We are a consumer brand that sells toy aircraft through toy and electronics shops, and we want a camera quadcopter for first-time flyers. A contract toy maker, a plastics moulder with an electronics line, will build it.

1. A radio-controlled toy quadcopter that keeps itself level and holds its height. The flyer must see which end is the front. Volume: 100,000 a year.
2. No more than 320 mm square with the rotors turning, and 80 mm high.
3. Flying mass 133 g, battery included.
4. 17 minutes (0.28 h) of mixed flying on a charge, from a 3.7 V supply rated at 21 W average.
5. The battery comes out by hand and can't go in the wrong way round. It charges outside the aircraft from our USB lead, whose keyed plug has two power blades 4 mm apart and a third contact that reads the cell's temperature.
6. Live 640 x 480 video to a phone. The camera is set by hand anywhere from level to at least 50 degrees down, and stays there.
7. It survives a sideways knock of 25 N at any rotor's axis. It lands on grass and flies from -10 to 40 °C.
8. If a rotor is blocked, all drive stops within half a second.
9. A parent with a small screwdriver can change a propeller or motor without spoiling another piece.
10. Rotor guards, sold separately, must clip on without tools.
11. Ex-works cost of 14 US dollars or less with the battery, without handset and box.
12. The maker can't reliably fill shells thinner than 0.9 mm. Assembly is by seasonal staff with hand screwdrivers, so no step may need measuring or adjusting.

---

## How large the rotors can be

Flight time and mass decide most of this aircraft. For a given lift, a rotor's power falls as its diameter grows, so I want large rotors within the 320 mm square. I choose 135 mm discs on axes 152 mm apart. That leaves 17 mm between discs and sweeps 287 mm, with 16 mm to spare on each side for the guards. The discs overlap the body's shoulders, so the blades run high and pass more than 8 mm above the canopy.

The energy follows from the brief: 21 W x 0.28 h = 5.9 Wh, or 1.6 Ah at 3.7 V. A 30 x 62 x 8.5 mm pouch holds that and weighs 28.5 g.

| Choice | Alternative | Why it loses |
|---|---|---|
| 135 mm rotors, geared | 65 mm rotors straight on the motors | About twice the shaft power for the same lift |
| Brushed coreless motors | Brushless motors | Each needs a three-phase driver instead of one transistor; the cost aim rules it out |
| Fixed arms | Folding arms | Four hinges add mass and play at the rotors, and the open aircraft already fits |
| Separate arms, screwed on | Arms moulded with the belly | One broken arm scraps the whole body |
| Battery slides in at the tail | Battery behind a door | The door is one more loose piece |

## Seven millinewton metres from a small motor

An 8.5 x 20 mm motor gives 0.77 mN m per ampere above 0.12 A. At the controller's limit of 1.8 A that is 1.29 mN m, too little for a 135 mm propeller. One spur stage, 9 to 56 teeth at module 0.4, multiplies it by 6.2. At 90% efficiency the rotor gets 7.2 mN m at about 5,300 rpm, or 4.0 W.

An ideal disc of this size would lift 0.82 N with that power. At a figure of merit of 0.56 I expect 0.56 N, or 57 g. Four rotors lift 228 g.

The motor stands beside the rotor's shaft, 13 mm inboard. The gears run inside a pod, which keeps long grass off them, though the guard's slot and the drains stay open. The wheel is acetal and the pinion nylon. The tooth force is 7.2 / 11.2 = 0.64 N, which loads the nearer bush with about 0.9 N. Two sintered bronze bushes, 15 mm apart between centres, carry that without ball bearings: 0.9 / (1.95 x 3) = 0.15 MPa at 0.54 m/s makes 0.08 MPa m/s, and oiled bronze takes about 1.8.

Lift pulls the shaft's head up against the gear's hub, and the hub against the lower bush. Two flats drive the propeller, and a cross screw keeps it on. Diagonal rotors turn the same way, so there are two hands of propeller. The front pair is orange and the rear pair black, which with two nose lamps shows the heading.

## Arm roots

Each arm is a hollow beam in two halves, split at the same height as the body. It sits on two posts of the belly, so nobody has to align it, and a screw goes into each post.

A 25 N knock at a front rotor acts 72 mm from the middle of the posts, which are 19.1 mm apart: 25 x 72 / 19.1 = 94 N, or about 100 N with the direct share. Bulkheads and a web brace these 4 mm posts up to 0.3 mm below the sockets. Bending there is about 24 MPa.

The rear posts stand on the battery bay's roof, where no ribs fit below them. They are 3.5 mm thick and only 15.2 mm apart, so each takes about 120 N. With the load at mid-socket, 2.6 mm above the roof, bending is 120 x 2.6 / 4.5 = 69 MPa. ABS yields at about 40. The 0.92 mm roof is weaker still: at 40 MPa it would need 120 x 2.6 / (40 x 0.92² / 6) = 55 mm of width to carry that bending, far more than a 3.5 mm post can draw on. Before release the rear posts must be made stronger and must stand on more than this roof. What has to be worked out is a path into the bay's side walls, because the slots over the rails cut the roof off from them beside the rearmost posts.

## A pack that goes in one way

The pouch lies in a welded case whose floor closes the aircraft's underside. The lid's rim slides on rails in the belly. A sprung tongue locks in the bay's roof, and a tab at the tail frees it. Lugs stop a pack that comes tail first. The keyed socket suits both the USB lead and a header soldered under the flight board, so battery leads are needed only inside the pack.

The cell's centre is 25 mm behind the middle of the rotors. By itself it moves the centre of mass 28.5 x 25 / 152 = 4.7 mm aft, which would load the rear rotors about 6% above the average. I accept that to keep the nose free for the camera.

## A camera that stays where it is set

The camera module is glued into a small ball on two trunnions. A screwed clamp squeezes an O-ring on each by a fifth of its cord. That friction needs no adjustment, unlike a pinched screw. Fins on the ball stop it at level and at 60 degrees down.

## Pieces and processes

At 100,000 a year, moulds pay for nearly every piece. The shells are 0.92 mm thick, just above what the maker can fill.

| Piece | Material | Process and what it asks |
|---|---|---|
| Belly, canopy, inlay, grille | ABS | Injection moulding; drafted walls, cored bosses |
| Four arms, four covers | ABS | Injection moulding in two-plate moulds; sockets, towers and screws all run vertically |
| Battery tray and lid | ABS | Injection moulding, then ultrasonic welding on a 0.3 mm ridge |
| Camera ball, clamp | ABS | Injection moulding |
| Propellers, spinners | PP | Injection moulding; side pins for the cross hole, slides for the spinner's barbs |
| Main gear, collar | Acetal | Injection moulding |
| Pinion | PA6 | Injection moulding |
| Rotor shaft | Stainless steel 304 | Cold heading, flats formed in the die, then cross-drilling |
| Flight board | FR4, four layers | Etched and reflowed |
| Pads and tape | Foam | Die cutting |

Motors, bushes, cell, camera, Wi-Fi module, lamps, O-rings, connectors, the power switch and 44 thread-forming screws are bought.

## Wires and control

Each motor's pair goes over the motor's rim, down a groove in its tower and along the hollow arm to a plug on the board. The rear lamps' leads run along the arm too. The board carries the inertial sensor and a barometer under foam, for level and height. Each motor has a current shunt: the controller limits it to 1.8 A and stops all four after 0.2 s of a stall. At 2 A the rotors would lift 12% more, but the motors' plugs are rated at 2 A and would have no margin.

## Assembly and repair

1. Press the bushes into each arm. Push in the motor with its pinion, then the shaft with its gear, and screw on the cover.
2. Fit the camera, its clamp and the Wi-Fi module in the belly.
3. Set each arm on its posts and screw it down.
4. Screw in the flight board, set the grille, plug in the leads, and close the canopy with six screws from below.
5. Fit collars, propellers, cross screws and spinners. Slide in the battery.

A propeller needs its spinner pulled off and one screw undone. For a motor or gear, the canopy, the arm and its cover follow, all by screws.

## Against the brief

| Need | Verdict |
|---|---|
| 1. Level, height, heading | Heading met by colours and lamps; radio link, level and height to be tested |
| 2. Size | Met: 287 mm square of 320, 70.5 mm high of 80 |
| 3. 133 g | Missed: I estimate 152 g, to be weighed. Walls at the moulder's limit are the main cause. Lift is still 228 / 152 = 1.5 times the weight. The shells can't go thinner, so I need the buyer's answer before release: may it fly at 152 g? |
| 4. 17 minutes at 21 W | To be tested: the sum uses the whole 1.6 Ah, with no reserve for age or cold. Losing 1% already misses the time, so before release the cell must grow or the average draw must fall |
| 5. Battery | Met in layout: the socket has two blade slots 4 mm apart and a thermistor contact. Latch feel and the fit of the buyer's plug to be tested |
| 6. Camera | Tilt met: 60 degrees, against 50. Picture and hold to be tested |
| 7. Knock of 25 N | Missed on paper at the rear posts and the roof under them, if the screws' clamping isn't counted; the front posts pass in plain bending, at 24 MPa against 40, but the sharp corner where their bracing ends must be rounded or worked out. The arms' sockets are to be tested |
| 7. Grass, -10 to 40 °C | To be tested, above all PP blades and the cell in the cold |
| 8. Blocked rotor | To be tested; the controller is set to 0.2 s |
| 9. Repair | Met for propeller and gear: I specify the spare gear pressed on its shaft. The spare motor comes with its pinion; its grip in crush ribs already used is to be tested |
| 10. Guards | Each pod has a slot; the guard isn't in the model yet and must be drawn, then tested on the pod |
| 11. Cost | Not costed. Brushed motors, plain bushes and moulded gears serve it, but the maker's prices must be added up against 14 dollars before release |
| 12. Maker's limits | Met for 0.92 mm shells, if the moulds make them no more than 0.02 mm thinner, as the limit is 0.9 mm, and for pieces that locate themselves. Open for tools: the press fits and the pack's weld need fixtures besides the screwdrivers, and some joints need glue or solder. Can the maker's line do these? I need its answer |

The model doesn't correct the rear arm roots yet: it still has the weak posts, standing on the bay's roof alone.

design.py (build123d, millimetres) builds the pieces and their assembly, and ends with product, the parts list, where each made piece names the folder of its shop programs. Part 1 of 3:

FILE: design.py
"""Sky Patrol camera quadcopter: four geared rotors on fixed arms, a tilting camera and a slide-in battery.

The nose points to -y, so the aircraft's left is +x. Heights are measured from the soles of the feet.
"""

import math
from functools import cache

from build123d import *


# All mouldings
WALL, PLATE = 0.92, 1  # of the shells, and of the small flat pieces
DRAFT = 1  # degrees
RIB_DRAFT = 0.6  # degrees
SHUT_DRAFT = 3  # degrees, where steel shuts on steel
GAP = 0.15  # between mouldings that only pass each other
SEAM_Z = 30  # where canopy and belly meet, and the halves of each arm

# Thread-forming screws: diameter, length, pilot, clearance hole, boss, room for the head
BODY_SCREW, BODY_SCREW_L, BODY_PILOT, BODY_CLEAR, BODY_BOSS, BODY_HEAD = 1.7, 5, 1.35, 2, 3.5, 3.6
ARM_SCREW, ARM_SCREW_L, ARM_PILOT, ARM_CLEAR, ARM_BOSS, ARM_HEAD = 1.4, 5, 1.1, 1.7, 2.9, 3
HUB_SCREW, HUB_SCREW_L, HUB_PILOT = 1.2, 4, 1
PILOT_DEPTH = 4.8

# Rotors: end of the body, side (1 is left), hand (1 turns anticlockwise from above), angle of the blades
ROTOR_XY = 76
ROTORS = {"front left": ("front", 1, -1, 43), "front right": ("front", -1, 1, -47), "rear left": ("rear", 1, 1, -51), "rear right": ("rear", -1, -1, 51)}
END_Y = {"front": -1, "rear": 1}
ARM_ANGLE = {"front": 39, "rear": 34.5}

# Canopy. Outlines are half plans, nose to tail: x, y, corner radius
DOME_Y, DOME_Z, DECK_Z = 25, 51.2, 48
HOOD_DOME, DECK_DOME = (DOME_Z, 400, 68), (DECK_Z, 600, 90)  # summit, radius along and across
NOSE_Y, TAIL_Y, WAIST_X = -62.5, 67.5, 21.7
HOOD_FOOT = [(19.3, NOSE_Y, 4), (25, -54, 10), (26.8, -42, 40), (27.4, -13, 4), (20.3, -3, 2), (15.3, 45, 6)]
HOOD_TOP_Z, HOOD_TOP = 52, [(15.5, -60, 4), (22.5, -49.5, 10), (23.6, -39, 40), (23, -12, 4), (17.6, -3, 2), (11.7, 42, 5)]
HOOD_EDGE_R = 1.8
WING_FOOT = [(18.7, 4, 3), (27.6, 27.5, 3), (24.3, 50, 40), (21.8, 65, 5), (0, TAIL_Y, 80)]
WING_TOP_Z, WING_TOP = 51, [(13.5, -8, 3), (24.8, 24, 3), (22.4, 45, 40), (20.5, 56.5, 5), (0, 58.5, 80)]
WING_EDGE_R = 1.2
LEDGE_Z, LEDGE_Y, LEDGE_DRAFT = 42, (-11, 20), 3
INLAY_WINDOW = [(17.1, 23, 0.5), (19.2, 37, 4), (16.4, 53, 2.5), (0, 54, 60)]
INLAY_ISLAND = [(15.7, 21, 0), (13, 43.3, 5)]
INLAY_LAP, INLAY_FORK, INLAY_HOLE, INLAY_HOLE_D = 1.2, (10, 33), (16.4, 34), 1
INLAY_PEG, INLAY_PEG_D = (6, 37), 2
BUTTON_Y, BUTTON_R, BUTTON_NECK, BUTTON_ROOT_Y, BUTTON_SLOT = 12, 5.6, 2.8, 21, 1
SYMBOL_R, SYMBOL_STEM, SYMBOL_DEPTH = 3, 4, 0.35
BUTTON_POST_D, BUTTON_PLAY = 2.4, 0.3
GATE_PAD = (10, 67.05, 1.1)  # width, y and height of an upright land at the tail's rim
CANOPY_SCREWS = [(18, -50.5), (22.3, -15.5), (22.3, 26.5)]
WELL_MOUTH_ZS = (16.5, 20, 20.5)  # up to here each screw's well is open at the side
TUBE_Z, SPIGOT_Z, CANOPY_SEAT_Z, TUBE_D = 34, 33.2, 32, 5.5  # the canopy's bosses sink into the belly's tubes
CANOPY_BOSS, CANOPY_CORE_ZS = 3.2, (40.5, 44.1, 43.9)  # each boss is cored up to the skin

# Belly
BELLY_Z, FLOOR_Z = 14, 15.2
BELLY_RIM = [*HOOD_FOOT[:4], (WAIST_X, -5, 1), (WAIST_X, 11.9, 1), *WING_FOOT[1:]]
BELLY_BULGE_Z = 22
BELLY_BULGE = [(18.6, -60.6, 4), (23.4, -53, 10), (25, -42, 40), (26.2, -14, 4), (21.3, -5.5, 1), (21.3, 12.5, 1), (26.3, 27, 3), (23.4, 50, 40), (21.3, 64.3, 5), (0, 66.7, 80)]
BELLY_SOLE = [(16.5, -57, 4), (19.5, -52, 8), (20.8, -42, 40), (22, -16, 4), (20.5, -6, 1), (20.5, 14, 1), (22, 26.5, 3), (21, 50, 40), (20.3, 62.5, 4), (0, 64.7, 80)]
LABEL_PANEL, ENGRAVED = [(9, -21, 1), (16.5, -29, 1), (16, -47, 2)], 0.25
BREATHER, AERIAL_OUTLET, BREATHER_D = (-14, -40), (-14.8, -33), 1.8
BAY_X, BAY_Y, BAY_Z = 18.5, -18.4, 28
ROOF_Z = BAY_Z + WALL
ROOF_WINDOWS, ROOF_WINDOW_X = ((-10, 10), (14, 28.5), (36.5, 44.5)), 11.8  # from y, to y
SIDE_POCKETS = ((-21, -9, 17.5), (19, 42, 17))  # from y, to y, floor
RAIL_X, RAIL_YS = 17.45, ((-11.5, 23), (36.5, 62))  # the battery hangs on these; they break off where the roof joins the sides
RAIL_RAMP, RAIL_POCKET_Z, RAIL_POCKET_END = (8.5, 3.4), 16, 59.5  # length and drop of each rail's lead-in, and the hollow behind it

# Nose grille, with two 3 mm LEDs
GRILLE = [(17.7, SEAM_Z, 0), (17.2, 39, 4), (0, 39.5, 120)]  # half outline: x, z, radius
GRILLE_FACE_Y, GRILLE_BACK_Y, GRILLE_T = -62.8, -59.8, 1.2
GRILLE_SLOTS, GRILLE_SLOT, GRILLE_PITCH, GRILLE_BARS, GRILLE_BAR_PITCH = 4, (17, 0.9), 2, 4, 3.6
GRILLE_TONGUE, GRILLE_TAB = (15.5, 27.5), (7, 40.2)  # half width and height of each
GRILLE_RIB_X, GRILLE_POCKET = 14.6, (7.4, 7.2, 2.6)  # the pocket behind each lamp: width, height, depth
LAMP_X, LAMP_Z, BEZEL_D, BEZEL_Y, BEZEL_MOUTH, BEZEL_DEPTH = 12.4, 34.6, 8, -63.8, 6.2, 1.7
LED_D, LED_FLANGE_D, LED_FLANGE, LED_TIP, LED_LEGS, LED_PITCH = 3, 3.8, 1, 5.2, 4, 2.5
LED_SEAT, NOSE_LED_Y = 3.1, -57.4

# Camera
CAMERA_Y, CAMERA_Z, CAMERA_TILT = -55.3, 18.7, 60
BALL_R, BALL_BACK, NOTCH_R = 5.5, 2.8, 6.1
BARREL_D, BARREL_L, BARREL_MOUTH, LENS_D, LENS_FACE = 7.4, 5.7, 5.4, 4, 4.7
MODULE_W, MODULE_L = 5.4, 3.4
TRUNNION_D, TRUNNION_X, CHEEK_D, CRADLE_W, NOTCH_Y = 2.6, 8.8, 4.4, 6, -57.9
RING_BORE, RING_CORD, RING_SQUEEZE, RING_SEAT_X = 2.5, 1, 0.2, (6, 7.4)
FIN_X, FIN_BACK, FIN_TIP = (3.4, 4.8), 7, (7.1, -3)
CLAMP_SCREW, CLAMP_Z, CLAMP_BAR_Y = (11, -51.5), (18.9, 21), -47

# Arms. Origin on the rotor's axis, x along the arm toward the body
ARM_HALF, ARM_FLARE = 6.3, 0.048  # half width at the rotor's axis, and its growth along x
ARM_CROWN_Z, ARM_RISE, ARM_BEVEL = 34.8, 0.058, (2, 3.2)
ARM_SOLE_Z, ARM_SOLE_BEVEL, ARM_SPAN = 22.3, 1, (13, 95)
ARM_PANELS, ARM_PANEL_RIM, ARM_PANEL_DEPTH, ARM_PANEL_SKEW = ((22, 38), (42.5, 59)), 1.6, 0.7, 2
ARM_DIMPLES, SOLE_DIMPLE, DIMPLE_D = (27, 55), 29, 1
SOLE_PANEL, SOLE_PANEL_H = [(24.5, -2.7, 2.5), (90, -5.6, 0), (90, 5.6, 0), (24.5, 2.7, 2.5)], 0.4
ARM_SCREW_X, ARM_SCREW_IN, ARM_SEAT_Z = (23, 49, 55), 2.75, 23.6
ARM_PILOT_SEAT = 1  # two of the cover's pads rise round their bosses and place it
ROOT_TOP_X, ROOT_BOTTOM_X, ROOT_Y = 13.8, 21, {"front": -21, "rear": 29.7}  # where the arms end in the body
ROOT_SCREWS = {"front": [(17.5, -24.6), (17.5, -43.7)], "rear": [(17.5, 33), (15, 48)]}
ROOT_BOSS_Z, ROOT_EAR_Z, ROOT_FLOOR = {"front": 32.5, "rear": 33.5}, 35, 1.2
ROOT_POST_D, ROOT_TUBE_D, ROOT_MOUTH_Z = {"front": 4, "rear": BODY_BOSS}, {"front": 6.1, "rear": 5.6}, {"front": SEAM_Z, "rear": 29.5}
ROOT_WEB_Z, ROOT_CORE_Z, ROOT_GUSSET, ROOT_HAUNCH = 29.7, 20, 4.5, 7
TAIL_LED_X, TAIL_LED_Z = 36, 27

# Pods and feet
POD_R, PEAR_X, PEAR_R = 14.2, 15.5, 6
POD_Z, POD_RIM_Z, POD_DECK_Z, POD_BEVEL = 19, 32.3, 35.6, 3
POD_POCKET = [(4.8, -2.2, 1.5), (8, -4.3, 2), (12, -3.6, 0.8), (12, 3.6, 0.8), (8, 4.3, 2), (4.8, 2.2, 1.5)]
POD_POCKET_Z, POD_POCKET_ANGLES = 33.4, (90, 180, 270)
EAR_X, EAR_D, EAR_Z, EAR_TOP_Z = -15.3, 5.1, 26.5, 32
GUARD_SLOT_Z, GUARD_SLOT_ANGLE = EAR_Z, 50
GUARD_RIB_ANGLE, GUARD_STOP_R, GUARD_SILL_R = 30, (6.6, 9), 11.9  # a guard's two tongues go in 5 deep, above the gear, and its yoke clips round the ear
DRAIN_R, DRAIN_W, DRAIN_ARC, PINION_HOLE = 11, 1.5, 44, 3
DRAIN_HOLE, DRAIN_HOLE_D = (-0.5, 7.5), 1.2
FOOT_TOP = [(-12.8, -2.8, 1), (-10.3, -4.8, 2), (3.6, -4.8, 1), (3.6, 4.8, 1), (-10.3, 4.8, 2), (-12.8, 2.8, 1)]
FOOT_SOLE = [(-6.2, -1.9, 1), (-4.8, -3.1, 1.5), (3.2, -3.1, 1), (3.2, 3.1, 1), (-4.8, 3.1, 1.5), (-6.2, 1.9, 1)]
SHAFT_TOWER_R, SHAFT_TOWER_Z, TOWER_HOLE, TOWER_HOLE_X, TOWER_BLEND = 3.5, 46.5, 1.4, 5.8, 0.9
MOTOR_TOWER_R, MOTOR_TOWER_Z, TOWER_SLOT_Z, TOWER_SLOT, TOWER_CAP_R = 5.15, 51, 43.6, 1.6, 3.3
LEAD_WAY = 1.1  # groove beside the motor

# Drive: coreless motor 8.5 x 20 with a 1 mm shaft, and one spur stage
MOTOR_D, MOTOR_L, MOTOR_SHAFT, MOTOR_SHAFT_L, MOTOR_NOSE, MOTOR_Z = 8.5, 20, 1, 5, 3, 28.3
MOTOR_SEAT, MOTOR_GRIP, MOTOR_SLEEVE_D, MOTOR_SLEEVE_Z, MOTOR_RIB, MOTOR_RIB_GRIP = 8.4, 1.5, 10.9, 31, 0.9, 0.04
MOTOR_POST, MOTOR_POST_D, MOTOR_KNURL = (14, 3.8), 1.8, (8, 1.06, 3)  # knurl: ridges, diameter over them, length
MODULE, PINION_TEETH, GEAR_TEETH, SHIFT, BACKLASH, PRESSURE_ANGLE = 0.4, 9, 56, 0.4, 0.1, 20
MOTOR_X = MODULE * (PINION_TEETH + GEAR_TEETH) / 2
RATIO = GEAR_TEETH / PINION_TEETH
PINION_W, PINION_TIP_R, PINION_BORE = 4, 2.3, 0.98
PINION_Z = MOTOR_Z - MOTOR_SHAFT_L  # pressed on with a flat anvil, until that meets the end of the shaft
GEAR_Z, GEAR_W, GEAR_TIP_R, GEAR_RIM_R, GEAR_WEB, GEAR_BORE = 23.6, 2.2, 11.42, 9.5, 0.9, 1.96
GEAR_HUB_D, GEAR_HUB_Z, GEAR_HOLES, GEAR_HOLE_D, GEAR_HOLE_R = 4.4, (21.6, 28), 6, 4.2, 6.2
SHAFT_D, JOURNAL_D, SHAFT_TOP_Z, SHAFT_HEAD_D, SHAFT_HEAD, CROSS_HOLE, CROSS_Z = 2, 1.95, 64, 3.2, 0.8, 1.3, 62
SHAFT_FLATS, SHAFT_FLATS_Z, SHAFT_DROP = 1.5, 59, 0.2  # across the two flats and where they begin; play under the head
BUSH_D, BUSH_L, BUSH_BORE, BUSH_SEAT, BUSH_ZS, TOWER_BORE = 4, 3, 2, 3.95, (28.2, 43.2), 2.8
COLLAR_D, COLLAR_Z, COLLAR_BORE, COLLAR_SPIGOT = 4.6, (46.2, 47.6), 2.03, (3.7, 1.8)
LEAD_IN = 0.3

# Propeller. The blade's middle surface is z = BLADE_Z + slope * y - BLADE_CAMBER * y^2
PROP_R, BLADE_Z, BLADE_CAMBER, BLADE_THINNING, BLADE_SHEET = 67.5, 57.4, 0.013, 0.001, 12
BLADE_SLOPE, BLADE_T = (0.49, 0.27), (1.1, 0.78)  # on the axis and at the tip
BLADE_PLAN = [(2.5, -3, 0), (9, -5, 10), (21.5, -11.2, 3), (PROP_R, -4.6, 2), (PROP_R, 5.4, 2), (23.5, 9.8, 12), (2.5, 3.7, 0)]
HUB_D, HUB_Z, SLEEVE_D, SLEEVE_Z, PROP_BORE = 10, (55.2, 60), 5.6, 48, 2
STUB_D, STUB_FLAT, STUB_Z, SOCKET_D, HUB_FLOOR_Z = 4.5, 1.9, 65, 7.8, 56.4
SPINNER_H, SPINNER_WAIST, SPINNER_TIP_R, NAIL_GROOVE = 10.5, (4.15, 5), 0.6, 0.3
SKIRT_BORE, TONGUE_W, TONGUE_L = 6.1, 4, 1.5  # two short tongues centre the spinner
LEG_W, LEG_L, LEG_BARB = 3, 4.7, 0.4  # two legs hook under the hub's floor with 45 degree barbs: about 5 N on and 7 N off

# Battery
CASE_X, RIM_X, CASE_Y, CASE_R, CASE_WALL, LID_Z = 17.2, 18.25, -18, 1.5, 1, 27.7
RAIL_Z = LID_Z - WALL
WELD_BEAD, LIP_H = 0.3, 1.1  # a ridge on the tray's rim directs the ultrasound, and the lid's lip centres it
TRAY_Z = RAIL_Z - WELD_BEAD
CASE_TAIL = ((65, 67.3), (64.9, 67.2), (62.7, 64.7))  # y of the corners and of the middle: lid, tray's rim, sole
VENT_COUNT, VENT_PITCH, VENT, VENT_Y, FLUTE_L = (6, 10), (5.6, 6), (1.8, 3), 14.7, 61
GRIP_Y, GRIP_W, GRIP_HS, GRIP_PITCH, GRIP_DISH = 55, 15, (1.5, 1.2, 0.9), 2.2, 5.5
KEY_Y, KEY_H = 62.8, 3  # a lug under each side of the rim stops the pack at the mouth if it comes tail first
CASE_RIB_YS, CELL_STOP_X, CELL_STOP_Z, CELL_GUSSET = (9, 27, 45), 10.7, 23.3, 4
LATCH_X, LATCH_Y, LATCH_T, LATCH_SWING = 7, (44, 61), 1.2, 7
BARB_Y, BARB_H, TAB_Y, TAB_Z, TAB_ROOM = (54.5, 58), 1.2, 67, 21.2, 3
CELL, CELL_Y, CELL_BOARD, CELL_PLAY = (30, 62, 8.5), 25, (20, 4), 0.3  # pouch 853060 with its protection board
CELL_PAD, CELL_PAD_Y, LID_SINK = (20, 28, 3), 24, 0.9  # under a sunk panel of the lid, squeezed by a good quarter

# Blade connector, 4 mm pitch: a flanged socket in the pack, and a header that hangs under the flight board
POWER_W, POWER_H, POWER_L, POWER_Z, POWER_PITCH, POWER_FLANGE = 10, 6, 7, 20.3, 4, (13, 1, 1.15)  # flange: width, thickness, distance from the mouth
POWER_BLADE, POWER_BLADE_Z, POWER_SLOT_H = (0.6, 6.2, 2.5), 3.8, 3.4
HEADER_Y, HEADER_L, HEADER_PIN, HEADER_LAP, HEADER_RIB_Z = -19.6, 4.2, 1, 1.8, 25.7

# Boards
BOARD_Z, BOARD_T = 33.5, 0.8
BOARD_PLAN = [(11.5, -28, 1.5), (11.5, -19.5, 1), (18, -19.5, 1.5), (18, 27, 1.5), (11.5, 27, 1), (11.5, 40, 1.5)]
BOARD_SCREWS, BOARD_HOLE = [(14.3, -15.8), (14.3, 23.3)], 2.2
BOARD_PINS, BOARD_PIN_D, BOARD_PIN_HOLE = [(-10.9, -12.8), (9, 31)], 1.4, 1.6
POWER_PADS, POWER_PAD_HOLE = [(pole * POWER_PITCH / 2, HEADER_Y - HEADER_L / 2) for pole in (1, -1)], 1.25
AERIAL_PAD, AERIAL_HOLE, BAROMETER, BAROMETER_FOAM = (9, 37), 0.7, (6.6, 3), (5, 5, 3)
# Wire-to-board connectors: pins, pitch, length, width, height, pin, hole, plug's top
PH2, PICO2, PICO4 = (2, 2, 5.9, 4.5, 6, 0.5, 0.75, 8), (2, 1.25, 4.25, 3.2, 4.2, 0.3, 0.5, 5.7), (4, 1.25, 6.75, 3.2, 4.2, 0.3, 0.5, 5.7)
MOTOR_SOCKETS = {"front left": (14.5, -8.3, 90), "front right": (-14.5, -8.3, 90), "rear left": (14.5, 15.8, 270), "rear right": (-14.5, 15.8, 270)}
LAMP_SOCKETS = {"front left": (8.3, -24, 90), "front right": (-8.3, -24, 90), "rear left": (8, 22.5, 90), "rear right": (-8, 22.5, 90)}
WIFI_SOCKET, PLUG_GRIP = (0, -16.5, 0), 0.04
WIFI, WIFI_Y, WIFI_CAN, WIFI_TAPE, CAMERA_SOCKET_Y = (28, 15, 1), -35.4, (14, 7.5, 1.8), (20, 12, 1), -40.7
SWITCH_W, SWITCH_BODY_H, SWITCH_H, SWITCH_BUTTON, SWITCH_TRAVEL, SWITCH_LEGS = 6, 3.5, 5, 3.5, 0.25, (7.4, 4.5)
BOARD_TOP = BOARD_Z + BOARD_T
FOAM_CORNER_R = 0.8

# Leads
MOTOR_WIRE, LAMP_WIRE, POWER_WIRE, CAMERA_WIRE, AERIAL_WIRE = 0.6, 0.5, 1.4, 0.6, 0.8
WIRE_BEND, WIRE_ZS, WIRE_ASIDE = 2.1, (31.8, 35.4), 2.6  # bend radius; height in the arm by the pod and at the root, and offset there

UP = (Align.CENTER, Align.CENTER, Align.MIN)
DOWN = (Align.CENTER, Align.CENTER, Align.MAX)


# ---------------------------------------------------------------- drawing aids


def lean(height, degrees=DRAFT):
    return abs(height) * math.tan(math.radians(degrees))


def both_sides(half):
    """The points of the left side, then their mirror images on the right."""
    return [*half, *((-x, *rest) for x, *rest in reversed(half) if x)]


def rect(x0, x1, y0, y1, r=0):
    (x0, x1), (y0, y1) = sorted((x0, x1)), sorted((y0, y1))
    return [(x0, y0, r), (x1, y0, r), (x1, y1, r), (x0, y1, r)]


def outline(corners, z=0, inset=0):
    """A closed wire at height z through anticlockwise corners (x, y, radius), moved inward by inset."""
    points, turns = [Vector(x, y, z) for x, y, _ in corners], []
    for k, (point, (_, _, r)) in enumerate(zip(points, corners)):
        come, go = (point - points[k - 1]).normalized(), (points[(k + 1) % len(points)] - point).normalized()
        angle = math.atan2(come.cross(go).Z, come.dot(go))
        inward = Vector(0, 0, 1).cross(come + go).normalized()
        point += inward * (inset / math.cos(angle / 2))
        r = r and max(r - math.copysign(1, angle) * inset, 0.2)
        reach = r * math.tan(abs(angle) / 2)
        turns.append((point - come * reach, point + inward * math.copysign(r / math.cos(angle / 2) - r, angle), point + go * reach, r))
    edges = []
    for k, (start, middle, end, r) in enumerate(turns):
        if r:
            edges.append(Edge.make_three_point_arc(start, middle, end))
        edges.append(Edge.make_line(end, turns[(k + 1) % len(turns)][0]))
    return Wire(edges)


def pear(r0, x0, r1, x1, z):
    """A closed wire round a large circle at x0 and a small one at x1."""
    c = (r0 - r1) / (x1 - x0)
    s = math.sqrt(1 - c * c)
    a, b, a2, b2 = (x0 + r0 * c, r0 * s, z), (x1 + r1 * c, r1 * s, z), (x0 + r0 * c, -r0 * s, z), (x1 + r1 * c, -r1 * s, z)
    return Wire([Edge.make_three_point_arc(a, (x0 - r0, 0, z), a2), Edge.make_line(a2, b2), Edge.make_three_point_arc(b2, (x1 + r1, 0, z), b), Edge.make_line(b, a)])


def ruled(*wires):
    return Solid.make_loft(list(wires), ruled=True)


def prism(corners, z0, z1, draft=0, inset=0):
    """Has the outline's size at z0 and narrows by the draft toward z1; a negative draft widens it."""
    if not draft:
        return Solid.extrude(Face(outline(corners, z0, inset)), (0, 0, z1 - z0))
    return ruled(outline(corners, z0, inset), outline(corners, z1, inset + lean(z1 - z0, draft)))


def post(x, y, root_z, tip_z, d, draft=DRAFT):
    """A boss or core pin that measures d at its tip and widens toward its root."""
    base = Plane((x, y, root_z), z_dir=(0, 0, tip_z - root_z))
    if not draft:
        return Solid.make_cylinder(d / 2, abs(tip_z - root_z), base)
    return Solid.make_cone(d / 2 + lean(tip_z - root_z, draft), d / 2, abs(tip_z - root_z), base)


def pilot(x, y, mouth_z, way, d, depth=PILOT_DEPTH):
    """The hole for a thread-forming screw that enters at mouth_z and goes up (1) or down (-1)."""
    draft = DRAFT if depth <= PILOT_DEPTH else RIB_DRAFT
    return post(x, y, mouth_z - way * 0.1, mouth_z + way * depth, d - 2 * lean(depth - PILOT_DEPTH / 3, draft), draft)


def along_x(profile, x0, x1):
    """A prism from x0 to x1 through corners (y, z)."""
    return Solid.extrude(Face(Wire.make_polygon([(x0, y, z) for y, z in profile])), (x1 - x0, 0, 0))


def with_mirror(shape):
    return [shape, shape.mirror(Plane.YZ)]


# ---------------------------------------------------------------- canopy


@cache
def dome(curves, drop):
    """All that lies under a doubly curved top, lowered by drop."""
    (summit, along_r, across_r), half_x, half_y = curves, 32, 95
    sag_x, sag_y = half_x**2 / (2 * (across_r - drop)), half_y**2 / (2 * along_r)
    poles = [[(i * half_x, DOME_Y + j * half_y, summit - 1.03 * drop + (-sag_x if i else sag_x) + (-sag_y if j else sag_y)) for j in (-1, 0, 1)] for i in (-1, 0, 1)]
    return Solid.extrude(Face.make_bezier_surface(poles), (0, 0, -35))


def domed(foot, top, top_z, curves, edge_r, inset):
    """A body with leaning sides from the seam up to the dome, rounded where they meet."""
    with BuildPart() as body:
        add(ruled(outline(both_sides(foot), SEAM_Z, inset * 1.03), outline(both_sides(top), top_z, inset * 1.03)))
        add(dome(curves, inset), mode=Mode.INTERSECT)
        fillet(body.faces().sort_by(Axis.Z)[-1].edges(), edge_r - inset)
    return body.part


@cache
def canopy_skin(inset=0):
    """Hood and spine, the lower wings beside the spine, and the ledges at the waist."""
    with BuildPart() as skin:
        add(domed(HOOD_FOOT, HOOD_TOP, HOOD_TOP_Z, HOOD_DOME, HOOD_EDGE_R, inset))
        add(domed(WING_FOOT, WING_TOP, WING_TOP_Z, DECK_DOME, WING_EDGE_R, inset))
        add(prism(rect(-WAIST_X, WAIST_X, *LEDGE_Y), SEAM_Z, LEDGE_Z - inset, LEDGE_DRAFT, inset))
    return skin.part


def grille_window():
    return Plane.XZ * prism(both_sides([(GRILLE[0][0], SEAM_Z - 1, 0), *GRILLE[1:]]), -GRILLE_BACK_Y - 1.5, -NOSE_Y + 3, inset=-0.1)


def canopy_windows():
    """Notches in the canopy's rim for the grille and the four arms, whose crowns they bear on."""
    notches = [arm_place(end, 1) * (beam_top(-GAP, 0) & root_limit(end, ROOT_BOTTOM_X - 1, 1, -GAP)) for end in END_Y]
    return [*(side for notch in notches for side in with_mirror(notch)), grille_window()]


def make_canopy():
    with BuildPart() as canopy:
        add(canopy_skin())
        add(prism(rect(-GATE_PAD[0] / 2, GATE_PAD[0] / 2, GATE_PAD[1] - 2, GATE_PAD[1]), SEAM_Z, SEAM_Z + GATE_PAD[2], DRAFT))
        add(canopy_skin(WALL), mode=Mode.SUBTRACT)

        with BuildPart(mode=Mode.PRIVATE) as bosses:
            for x, y in CANOPY_SCREWS:
                add(with_mirror(post(x, y, DOME_Z, SPIGOT_Z, CANOPY_BOSS, RIB_DRAFT)))
            for x, y in CANOPY_SCREWS[1:]:
                add(with_mirror(prism(rect(x, x + 9, y - 0.4, y + 0.4), TUBE_Z + 0.5, DOME_Z, -RIB_DRAFT)))
            add(post(0, BUTTON_Y, DOME_Z + 1, BOARD_TOP + SWITCH_H + BUTTON_PLAY, BUTTON_POST_D))
            add(post(0, BUTTON_Y, DOME_Z + 1, DOME_Z - 1.8, 2 * SYMBOL_R + 2, 0))
            add([post(x, y, DOME_Z + 1, DECK_Z - 3, INLAY_PEG_D) for x, y in both_sides([INLAY_PEG])])
            add(canopy_skin(WALL / 2), mode=Mode.INTERSECT)
        add(bosses.part)
        for (x, y), core_z in zip(CANOPY_SCREWS, CANOPY_CORE_ZS):
            add(with_mirror(pilot(x, y, SPIGOT_Z, 1, BODY_PILOT, core_z - SPIGOT_Z)), mode=Mode.SUBTRACT)
        add(canopy_windows(), mode=Mode.SUBTRACT)

        # Window for the dark inlay, round the end of the spine
        with BuildSketch(Plane.XY.offset(LEDGE_Z + 1)):
            add(Face(outline(both_sides(INLAY_WINDOW))))
            add(Face(outline(both_sides(INLAY_ISLAND))), mode=Mode.SUBTRACT)
        extrude(amount=10, mode=Mode.SUBTRACT)

        # The power button is a tongue, cut free by a ring and two slots
        with BuildSketch(Plane((0, BUTTON_Y, DOME_Z - 3))):
            Circle(BUTTON_R + BUTTON_SLOT / 2)
            Rectangle(2 * BUTTON_NECK + BUTTON_SLOT, BUTTON_ROOT_Y - BUTTON_Y, align=(Align.CENTER, Align.MIN))
            Circle(BUTTON_R - BUTTON_SLOT / 2, mode=Mode.SUBTRACT)
            Rectangle(2 * BUTTON_NECK - BUTTON_SLOT, BUTTON_ROOT_Y, align=(Align.CENTER, Align.MIN), mode=Mode.SUBTRACT)
        extrude(amount=4, mode=Mode.SUBTRACT)
        with BuildSketch(Plane((0, BUTTON_Y, DOME_Z - 0.3 - SYMBOL_DEPTH))):
            Circle(SYMBOL_R + BUTTON_SLOT / 2)
            Circle(SYMBOL_R - BUTTON_SLOT / 2, mode=Mode.SUBTRACT)
            Rectangle(3 * BUTTON_SLOT, BUTTON_R, align=(Align.CENTER, Align.MIN), mode=Mode.SUBTRACT)
            SlotCenterPoint((0, SYMBOL_STEM / 2 - 0.5), (0, 0), BUTTON_SLOT)
        extrude(amount=2, mode=Mode.SUBTRACT)
    return canopy.part


def make_inlay():
    with BuildPart() as inlay:
        add(prism(both_sides(INLAY_WINDOW), SEAM_Z, DOME_Z, inset=-INLAY_LAP))
        add(dome(DECK_DOME, WALL + PLATE), mode=Mode.SUBTRACT)
        add(dome(DECK_DOME, WALL), mode=Mode.INTERSECT)
        add(prism(rect(-INLAY_FORK[0], INLAY_FORK[0], BUTTON_Y, INLAY_FORK[1], 3), LEDGE_Z, DOME_Z), mode=Mode.SUBTRACT)
        with Locations(*[(x, y, DOME_Z) for x, y in both_sides([INLAY_HOLE])]):
            Hole(INLAY_HOLE_D / 2)
        add([post(x, y, DOME_Z, LEDGE_Z, INLAY_PEG_D + GAP) for x, y in both_sides([INLAY_PEG])], mode=Mode.SUBTRACT)
    return inlay.part


# ---------------------------------------------------------------- belly


@cache
def belly_skin(inset=0):
    levels = ((BELLY_RIM, SEAM_Z, 1.03), (BELLY_BULGE, BELLY_BULGE_Z, 1.06), (BELLY_SOLE, BELLY_Z, 1.25))
    with BuildPart() as skin:
        add(Solid.make_loft([outline(both_sides(half), z, inset * slant) for half, z, slant in levels]))
        if inset:
            split(bisect_by=Plane.XY.offset(BELLY_Z + inset / WALL * (FLOOR_Z - BELLY_Z)))
    return skin.part


def bay(grow=0):
    """The battery's channel, open below and at the tail."""
    return prism(rect(-BAY_X, BAY_X, BAY_Y, TAIL_Y + 5), BAY_Z + grow, BELLY_Z - 1, -RIB_DRAFT, -grow)


def camera_notch():
    with BuildPart() as notch:
        with BuildSketch(Plane.XZ.offset(-NOTCH_Y)):
            SlotCenterPoint((0, CAMERA_Z - 5), (0, CAMERA_Z), 2 * NOTCH_R)
        extrude(amount=10)
        back, r = CAMERA_Y + NOTCH_R, NOTCH_R - 0.1
        add(prism([(-NOTCH_R, NOSE_Y, 0), (NOTCH_R, NOSE_Y, 0), (NOTCH_R, back, r), (-NOTCH_R, back, r)], CAMERA_Z, BELLY_Z - 1, -SHUT_DRAFT))
    return notch.part


def arm_windows():
    """Each arm lies on the sill of its window."""
    arms = [arm_place(end, 1) * (beam_bottom(-GAP, SOLE_PANEL_H - GAP) & root_limit(end, ROOT_BOTTOM_X, -1, -2 * GAP)) for end in END_Y]
    return [side for window in arms for side in with_mirror(window)]


@cache
def bay_windows():
    """The slots over the rails, whose floors ramp down toward the tail, the hollows behind the rails, and the slot for the header's blades."""
    (length, drop), windows = RAIL_RAMP, []
    for y0, y1 in RAIL_YS:
        slot = prism(rect(RAIL_X, BAY_X + 0.05, y0, y1), RAIL_Z - drop - 0.1, SEAM_Z + 1, -SHUT_DRAFT)
        under = along_x([(y0 - 1, BELLY_Z), (y1 + length, BELLY_Z), (y1 + length, RAIL_Z - 2 * drop), (y1 - length, RAIL_Z), (y0 - 1, RAIL_Z)], RAIL_X - 1, BAY_X + 1)
        hollow = prism(rect(RAIL_X + WALL - 0.03, 30, y0 + WALL, min(y1 - WALL, RAIL_POCKET_END)), SEAM_Z + 1, RAIL_POCKET_Z, RIB_DRAFT) & belly_skin(WALL)
        windows += [*with_mirror(slot - under), *with_mirror(hollow)]
    half = POWER_W / 2 - HEADER_LAP
    return [*windows, prism(rect(-half, half, BAY_Y - 2, BAY_Y + 0.3), POWER_Z + 1.5, SEAM_Z + 1, -SHUT_DRAFT)]


def screw_wells(grow=0):
    wells = []
    for (x, y), mouth_z in zip(CANOPY_SCREWS, WELL_MOUTH_ZS):
        half = BODY_HEAD / 2 + grow
        wells += [post(x, y, BELLY_Z - 1, CANOPY_SEAT_Z + grow, 2 * half - 0.15, RIB_DRAFT), prism(rect(x + 0.5, x + 9, y - half + 0.2, y + half - 0.2), mouth_z + grow, BELLY_Z - 1, -DRAFT)]
    return [side for well in wells for side in with_mirror(well)]


def make_belly():
    with BuildPart() as belly:
        add(belly_skin())

        # Rooms: the nose, the tray over the battery, and a pocket in each shoulder
        with BuildPart(mode=Mode.PRIVATE) as rooms:
            add(prism(rect(-30, 30, NOSE_Y, BAY_Y - WALL), SEAM_Z + 1, BELLY_Z, DRAFT))
            add(prism(rect(-30, 30, NOSE_Y, TAIL_Y), ROOF_Z, SEAM_Z + 1))
            for y0, y1, floor_z in SIDE_POCKETS:
                add(with_mirror(prism(rect(BAY_X + 1.15, 30, y0, y1), SEAM_Z + 1, floor_z, DRAFT)))
            add(belly_skin(WALL), mode=Mode.INTERSECT)
        add(rooms.part, mode=Mode.SUBTRACT)

        with BuildPart(mode=Mode.PRIVATE) as fittings:
            for x, y in CANOPY_SCREWS:
                reach = 9 if y > BAY_Y else TUBE_D / 2  # beside the battery the tubes join the wall; in the nose a rib ties them to it
                add(with_mirror(prism(rect(x - TUBE_D / 2, x + reach, y - TUBE_D / 2, y + TUBE_D / 2, TUBE_D / 2 - 0.1), SEAM_Z, BELLY_Z, -DRAFT)))
                add(with_mirror(prism(rect(x, x + 9, y - 1.2, y + 1.2), SEAM_Z - 0.5, BELLY_Z, -RIB_DRAFT)))

            # Two bulkheads, which thicken toward the front arms' posts, and a web between them brace these up to the sockets, and box in the WiFi module
            (x, back_y), (_, front_y) = ROOT_SCREWS["front"]
            add(with_mirror(prism(rect(x - PLATE / 2, x + PLATE / 2, front_y, BAY_Y - 0.3), ROOT_WEB_Z, BELLY_Z, -RIB_DRAFT)))
            for y, out in ((back_y, 1), (front_y, -1)):
                half = [(x - ROOT_HAUNCH, y + out * PLATE / 2, 0), (x, y + out * (ROOT_POST_D["front"] / 2 - GAP), 0), (x, y - out * PLATE / 2, 0)]
                add(prism(both_sides(half[::-out]), ROOT_WEB_Z, BELLY_Z, -RIB_DRAFT))
                add(with_mirror(prism(rect(x, x + 12, y - PLATE / 2, y + PLATE / 2), ARM_SOLE_Z - 0.6, BELLY_Z, -RIB_DRAFT)))
            add(with_mirror(prism(rect(WIFI[0] / 2 + GAP, x, WIFI_Y - PLATE / 2, WIFI_Y + PLATE / 2), FLOOR_Z + 2.5, BELLY_Z, -RIB_DRAFT)))

            # The header drops in between two ribs; the bulkhead takes the push of the battery, and the bay's front wall its pull
            side_x = POWER_W / 2 + 2 * GAP
            add(with_mirror(prism(rect(side_x, side_x + PLATE, back_y, BAY_Y - 0.3), HEADER_RIB_Z, BELLY_Z, -RIB_DRAFT)))
            add(with_mirror(prism(rect(GRILLE_RIB_X - PLATE / 2, GRILLE_RIB_X + PLATE / 2, NOSE_Y, GRILLE_BACK_Y + GRILLE_T + 1.2), SEAM_Z - GAP, BELLY_Z, -RIB_DRAFT)))
            add(with_mirror(prism(rect(NOTCH_R + 0.1, TRUNNION_X - 0.2, CAMERA_Y - CRADLE_W / 2, CAMERA_Y + CRADLE_W / 2), CAMERA_Z, BELLY_Z, -RIB_DRAFT)))
            add(with_mirror(prism(rect(*FIN_X, CAMERA_Y + FIN_BACK - 1.4, CAMERA_Y + FIN_BACK), CAMERA_Z + 0.08, BELLY_Z, -RIB_DRAFT)))
            add(belly_skin(WALL / 2), mode=Mode.INTERSECT)
        add(fittings.part)
        add(arm_windows(), mode=Mode.SUBTRACT)
        add([post(x, y, SEAM_Z, TUBE_Z, TUBE_D - 0.18) for x, y in both_sides(CANOPY_SCREWS)])
        for end, foot_z in (("front", FLOOR_Z - 0.5), ("rear", BAY_Z + 0.3)):
            add([post(x, y, foot_z, ROOT_BOSS_Z[end], ROOT_POST_D[end], RIB_DRAFT) for x, y in both_sides(ROOT_SCREWS[end])])
        add([post(x, y, BAY_Z + 0.3, BOARD_Z, BODY_BOSS) for x, y in both_sides(BOARD_SCREWS)])
        add([post(x, y, BAY_Z + 0.3, BOARD_TOP + 0.5, BOARD_PIN_D - 0.05, RIB_DRAFT) for x, y in BOARD_PINS])
        add(prism(rect(1 - RAIL_X, RAIL_X - 1, BUTTON_Y - PLATE / 2, BUTTON_Y + PLATE / 2), BOARD_Z, BAY_Z + 0.3, -RIB_DRAFT))  # under the power switch
        add([post(x, y, FLOOR_Z - 0.5, CLAMP_Z[0], ARM_BOSS + 0.3) for x, y in both_sides([CLAMP_SCREW])])

        # Battery channel, its rails, and the window that the latch catches in
        add(bay(), mode=Mode.SUBTRACT)
        for y0, y1 in RAIL_YS:
            add(with_mirror(prism(rect(RAIL_X, BAY_X + 0.6, y0, y1), RAIL_Z, BELLY_Z, RIB_DRAFT)))
        add(bay_windows(), mode=Mode.SUBTRACT)
        with BuildSketch(Plane.XY.offset(BAY_Z - 0.5)):
            add([Face(outline(rect(-ROOF_WINDOW_X, ROOF_WINDOW_X, y0, y1, 3))) for y0, y1 in ROOF_WINDOWS])
            add(Face(outline(rect(-LATCH_X, LATCH_X, BARB_Y[0] - 0.5, BARB_Y[1] + 2 * GAP))))
            add(Face(outline(rect(-POWER_W / 2, POWER_W / 2, BAY_Y, HEADER_Y + POWER_BLADE[1] + 0.5))))
        extrude(amount=2, mode=Mode.SUBTRACT)

        # Seats of the camera and the grille
        add(camera_notch(), mode=Mode.SUBTRACT)
        add(trunnion_seats(), mode=Mode.SUBTRACT)
        add(prism(rect(-GRILLE_TONGUE[0] - GAP, GRILLE_TONGUE[0] + GAP, GRILLE_BACK_Y - 0.1, GRILLE_BACK_Y + GRILLE_T + 0.1), GRILLE_TONGUE[1] - 0.3, SEAM_Z), mode=Mode.SUBTRACT)

        # Screw holes
        add(screw_wells(), mode=Mode.SUBTRACT)
        with Locations(*[(x, y, TUBE_Z) for x, y in both_sides(CANOPY_SCREWS)]):
            CounterBoreHole(BODY_CLEAR / 2, CANOPY_BOSS / 2 + 0.1, TUBE_Z - SPIGOT_Z, 3)
        for end, depth in (("front", ROOT_BOSS_Z["front"] - ROOT_CORE_Z), ("rear", PILOT_DEPTH)):
            add([pilot(x, y, ROOT_BOSS_Z[end], -1, BODY_PILOT, depth) for x, y in both_sides(ROOT_SCREWS[end])], mode=Mode.SUBTRACT)
        add([pilot(x, y, BOARD_Z, -1, BODY_PILOT) for x, y in both_sides(BOARD_SCREWS)], mode=Mode.SUBTRACT)
        add([pilot(x, y, CLAMP_Z[0], -1, ARM_PILOT, CLAMP_Z[0] - FLOOR_Z) for x, y in both_sides([CLAMP_SCREW])], mode=Mode.SUBTRACT)

        add(prism(both_sides(LABEL_PANEL[::-1]), BELLY_Z - 1, BELLY_Z + ENGRAVED), mode=Mode.SUBTRACT)
        add([post(x, y, BELLY_Z - 1, FLOOR_Z + 0.2, BREATHER_D, 0) for x, y in (BREATHER, AERIAL_OUTLET)], mode=Mode.SUBTRACT)
    return belly.part


# ---------------------------------------------------------------- nose


def lamp_pockets():
    (width, height, depth), back = GRILLE_POCKET, -GRILLE_BACK_Y - GRILLE_T
    return with_mirror(prism(rect(LAMP_X - width / 2, LAMP_X + width / 2, LAMP_Z - height / 2, LAMP_Z + height / 2, 2.5), back, back + depth, DRAFT))


def make_grille():
    """Drawn lying on its back: x across, y up, and z toward the nose."""
    face, back, bezel = -GRILLE_FACE_Y, -GRILLE_BACK_Y, -BEZEL_Y
    lamps = both_sides([(LAMP_X, LAMP_Z)])
    with BuildPart() as grille:
        add(prism(both_sides(GRILLE), back - GRILLE_T, face, DRAFT))
        add(prism(both_sides(GRILLE), face - 0.6, face + 1, inset=GRILLE_T), mode=Mode.SUBTRACT)
        add(prism(rect(-GRILLE_TONGUE[0], GRILLE_TONGUE[0], GRILLE_TONGUE[1], LAMP_Z), back - GRILLE_T, back))
        add(prism(rect(-GRILLE_TAB[0], GRILLE_TAB[0], LAMP_Z, GRILLE_TAB[1]), back - GRILLE_T, back))
        with BuildSketch(Plane((0, LAMP_Z, back))):
            with GridLocations(0, GRILLE_PITCH, 1, GRILLE_SLOTS):
                Rectangle(*GRILLE_SLOT)
            with Locations((LAMP_X, 0), (-LAMP_X, 0)):
                Circle(BEZEL_D / 2, mode=Mode.SUBTRACT)
        extrude(amount=face - back, mode=Mode.SUBTRACT)
        with BuildSketch(Plane((0, LAMP_Z, back))):
            with GridLocations(GRILLE_BAR_PITCH, GRILLE_PITCH, GRILLE_BARS, GRILLE_SLOTS):
                Rectangle(GRILLE_BAR_PITCH - GRILLE_T, GRILLE_SLOT[1])
        extrude(amount=-GRILLE_T, mode=Mode.SUBTRACT)
        add([post(x, y, face - 0.6, bezel, BEZEL_D - 0.6, 10) for x, y in lamps])
        add(lamp_pockets(), mode=Mode.SUBTRACT)
        add([post(x, y, face - 1, -NOSE_LED_Y + LED_FLANGE, LED_SEAT + 2 * WALL) for x, y in lamps])
        with Locations(*[(x, y, bezel) for x, y in lamps]):
            Cone(LED_D / 2 + 0.3, BEZEL_MOUTH / 2, BEZEL_DEPTH, align=DOWN, mode=Mode.SUBTRACT)
            Hole(LED_SEAT / 2)
    return grille.part

def make_camera_ball():
    """Drawn about its centre, with the lens along z."""
    with BuildPart() as ball:
        Sphere(BALL_R, rotation=(0, 0, 90))
        split(bisect_by=Plane.XY.offset(-BALL_BACK))
        add(post(0, 0, 2, BARREL_L, BARREL_D, SHUT_DRAFT))
        Cylinder(CHEEK_D / 2, 2 * (NOTCH_R - 0.1), rotation=(0, 90, 0))
        Cylinder(TRUNNION_D / 2, 2 * TRUNNION_X, rotation=(0, 90, 0))

        # Two fins end the tilt: level, they lie on ribs of the floor; looking down, their tips meet the nose
        with BuildSketch(Plane.YZ) as profile:
            Polygon((0, 0), (0, -FIN_BACK), (1, -FIN_BACK), FIN_TIP, (FIN_TIP[0], FIN_TIP[1] + 0.6), (BALL_R - 1, 0), align=None)
        fin = extrude(profile.sketch, amount=BALL_R, mode=Mode.PRIVATE) & prism(rect(*FIN_X, 0, 2 * BALL_R), 0, -FIN_BACK, DRAFT)
        add(with_mirror(fin))
        add(prism(rect(-MODULE_W / 2, MODULE_W / 2, -MODULE_W / 2, MODULE_W / 2), MODULE_L - BALL_BACK, -BALL_BACK - 1, -DRAFT, -0.05), mode=Mode.SUBTRACT)
        with Locations((0, 0, BARREL_L)):
            CounterBoreHole(LENS_D / 2 + 0.05, BARREL_MOUTH / 2, BARREL_L - LENS_FACE)
    return ball.part


def trunnion_seats():
    """On each side a seat that squeezes the O-ring by a fifth, then a plain land that backs it up."""
    axis, r = Plane((0, CAMERA_Y, CAMERA_Z), z_dir=(1, 0, 0)), TRUNNION_D / 2
    return [axis * post(0, 0, -x, x, 2 * radius, 0) for x, radius in ((RING_SEAT_X[1], r + (1 - RING_SQUEEZE) * RING_CORD), (TRUNNION_X + 0.2, r + 0.1))]


def make_camera_clamp():
    """Shuts the trunnions' O-rings into their cradles, so that the camera stays where it is set."""
    (x, y), inner, front = CLAMP_SCREW, NOTCH_R + 0.2, CAMERA_Y - CRADLE_W / 2
    plan = [(inner, CLAMP_BAR_Y - 1, 2), (inner, front, 0.4), (x + 2.2, front, 1), (x + 2.2, y + 3, 2), (inner + 2, CLAMP_BAR_Y + 1, 2)]
    with BuildPart() as clamp:
        with BuildSketch(Plane.YZ.offset(inner + 0.1)):
            with Locations((CAMERA_Y, CLAMP_Z[0])):
                Circle(CRADLE_W / 2 - 0.05)
        mirror(extrude(amount=TRUNNION_X - inner), about=Plane.YZ)
        split(bisect_by=Plane.XY.offset(CLAMP_Z[0]))
        add(prism(both_sides(plan), *CLAMP_Z, DRAFT))
        add(trunnion_seats(), mode=Mode.SUBTRACT)
        with Locations(*[(x, y, CLAMP_Z[1]) for x, y in both_sides([CLAMP_SCREW])]):
            Hole(ARM_CLEAR / 2)
    return clamp.part


# ---------------------------------------------------------------- arms


def arm_place(end, side):
    angle = math.radians(ARM_ANGLE[end])
    heading = math.degrees(math.atan2(-END_Y[end] * math.sin(angle), -side * math.cos(angle)))
    return Location((side * ROTOR_XY, END_Y[end] * ROTOR_XY, 0), (0, 0, heading))


def half_width(x):
    return ARM_HALF + ARM_FLARE * x


def crown_z(x):
    return ARM_CROWN_Z + ARM_RISE * x


def beam(half_section):
    """A beam along x from half of its cross-section, which is a function of x."""
    return ruled(*(Wire.make_polygon([(x, y, z) for y, z in both_sides(half_section(x))]) for x in ARM_SPAN))


def beam_top(inset=0, crown=None):
    def half_section(x):
        y, top = half_width(x) - inset, crown_z(x) - (inset if crown is None else crown)
        knee = crown_z(x) - ARM_BEVEL[1] - inset / 3
        return [(y, SEAM_Z), (y - lean(knee - SEAM_Z, SHUT_DRAFT), knee), (y - (top - knee) * ARM_BEVEL[0] / ARM_BEVEL[1], top)]

    return beam(half_section)


def beam_bottom(inset=0, deeper=0):
    def half_section(x):
        y, sole = half_width(x) - inset, ARM_SOLE_Z + inset - deeper
        knee_y, bevel = y - lean(SEAM_Z - sole, SHUT_DRAFT), ARM_SOLE_BEVEL - inset * 0.6
        return [(y, SEAM_Z), (knee_y, sole + bevel), (knee_y - bevel, sole)]

    return beam(half_section)


def root_limit(end, x, way, inset=0):
    """What is kept of a left arm above (1) or below (-1) the seam, in the arm's coordinates."""
    return arm_place(end, 1).inverse() * prism(rect(x, 2 * ROTOR_XY, ROOT_Y[end], END_Y[end] * 2 * ROTOR_XY), SEAM_Z - way * 6, SEAM_Z + way * 32, SHUT_DRAFT, inset - lean(6, SHUT_DRAFT))


def pod_outline(z, inset):
    return pear(POD_R - inset, 0, PEAR_R - inset, PEAR_X, z)


@cache
def arm_top_skin(inset=0):
    with BuildPart() as skin:
        add(ruled(pod_outline(SEAM_Z, inset), pod_outline(POD_RIM_Z - 0.45 * inset, inset + 0.05), pod_outline(POD_DECK_Z - inset, POD_BEVEL + 0.45 * inset)))
        add(beam_top(inset))
    return skin.part


@cache
def arm_bottom_skin(inset=0):
    with BuildPart() as skin:
        taper, bevel = lean(SEAM_Z - POD_Z, 1.5), 0.5 - inset * 0.3
        add(ruled(pod_outline(SEAM_Z, inset), pod_outline(POD_Z + inset + bevel, inset + taper), pod_outline(POD_Z + inset, inset + taper + bevel)))
        add(beam_bottom(inset))
        add(ruled(outline(FOOT_TOP, POD_Z + 1.2, inset * 1.07), outline(FOOT_SOLE, inset * 1.3, inset * 1.02)))
    return skin.part


def arm_screws(end):
    """Two by the pod and two by the root, where the arm's longer side has its screw further in."""
    near, short, long = ARM_SCREW_X
    return [(x, way * END_Y[end] * (half_width(x) - ARM_SCREW_IN)) for x, way in ((near, 1), (near, -1), (long, 1), (short, -1))]


def arm_panels(end):
    """Outlines of the two sunk panels along the crown."""
    panels = []
    for (x0, x1), skew in zip(ARM_PANELS, (0, ARM_PANEL_SKEW * END_Y[end])):
        y0, y1 = (half_width(x) - ARM_BEVEL[0] - ARM_PANEL_RIM for x in (x0, x1))
        panels.append([(x0, -y0, 1.5), (x1 - skew, -y1, 1.5), (x1 + skew, y1, 1.5), (x0, y0, 1.5)])
    return panels


def root_holes(end):
    """The inner socket and the one in the ear, in the arm's coordinates."""
    return [tuple((arm_place(end, 1).inverse() * Pos(x, y)).position)[:2] for x, y in ROOT_SCREWS[end]]


def motor_tower(inset=0):
    r, rise = MOTOR_TOWER_R - inset, MOTOR_TOWER_Z - POD_RIM_Z
    return ruled(pear(r + lean(rise), MOTOR_X, r - 1.6, MOTOR_X + 3.5, POD_DECK_Z - WALL / 2),
                 pear(r, MOTOR_X, r - 2, MOTOR_X + 2.6, MOTOR_TOWER_Z - 0.8),
                 pear(r - 0.6, MOTOR_X, r - 2.6, MOTOR_X + 2.6, MOTOR_TOWER_Z - inset))


def shaft_tower(inset=0, top_z=SHAFT_TOWER_Z):
    r, flare = SHAFT_TOWER_R - inset, lean(SHAFT_TOWER_Z - POD_RIM_Z)
    return ruled(pear(r + flare, 0, r + flare - 0.3, MOTOR_X - 2, POD_DECK_Z - WALL / 2), pear(r, 0, r - 0.3, MOTOR_X - 2, top_z))


def tower_blend():
    """The shaft's tower flares into the deck."""
    r = SHAFT_TOWER_R + lean(SHAFT_TOWER_Z - POD_RIM_Z)
    steps = ((1.3, -0.1), (0.3, 0.3), (-0.1, 1.3))  # out from the tower and up from the deck, as shares of the blend
    return ruled(*(pear(r + out * TOWER_BLEND * 0.8, 0, r - 0.4, MOTOR_X - 2, POD_DECK_Z + up * TOWER_BLEND) for out, up in steps))


def tower_slots():
    """Four slots that leave the cap on four fingers; the motor's leads turn in the inner one."""
    slots = []
    for angle in (0, 90, 180, 270):
        floor_z = SHAFT_TOWER_Z if angle == 180 else TOWER_SLOT_Z
        slot = prism(rect(TOWER_CAP_R, MOTOR_TOWER_R + 1.5, -TOWER_SLOT / 2, TOWER_SLOT / 2), floor_z + 0.2, MOTOR_TOWER_Z + 1, -SHUT_DRAFT)
        slots.append(Location((MOTOR_X, 0, 0), (0, 0, angle)) * slot)
    return slots
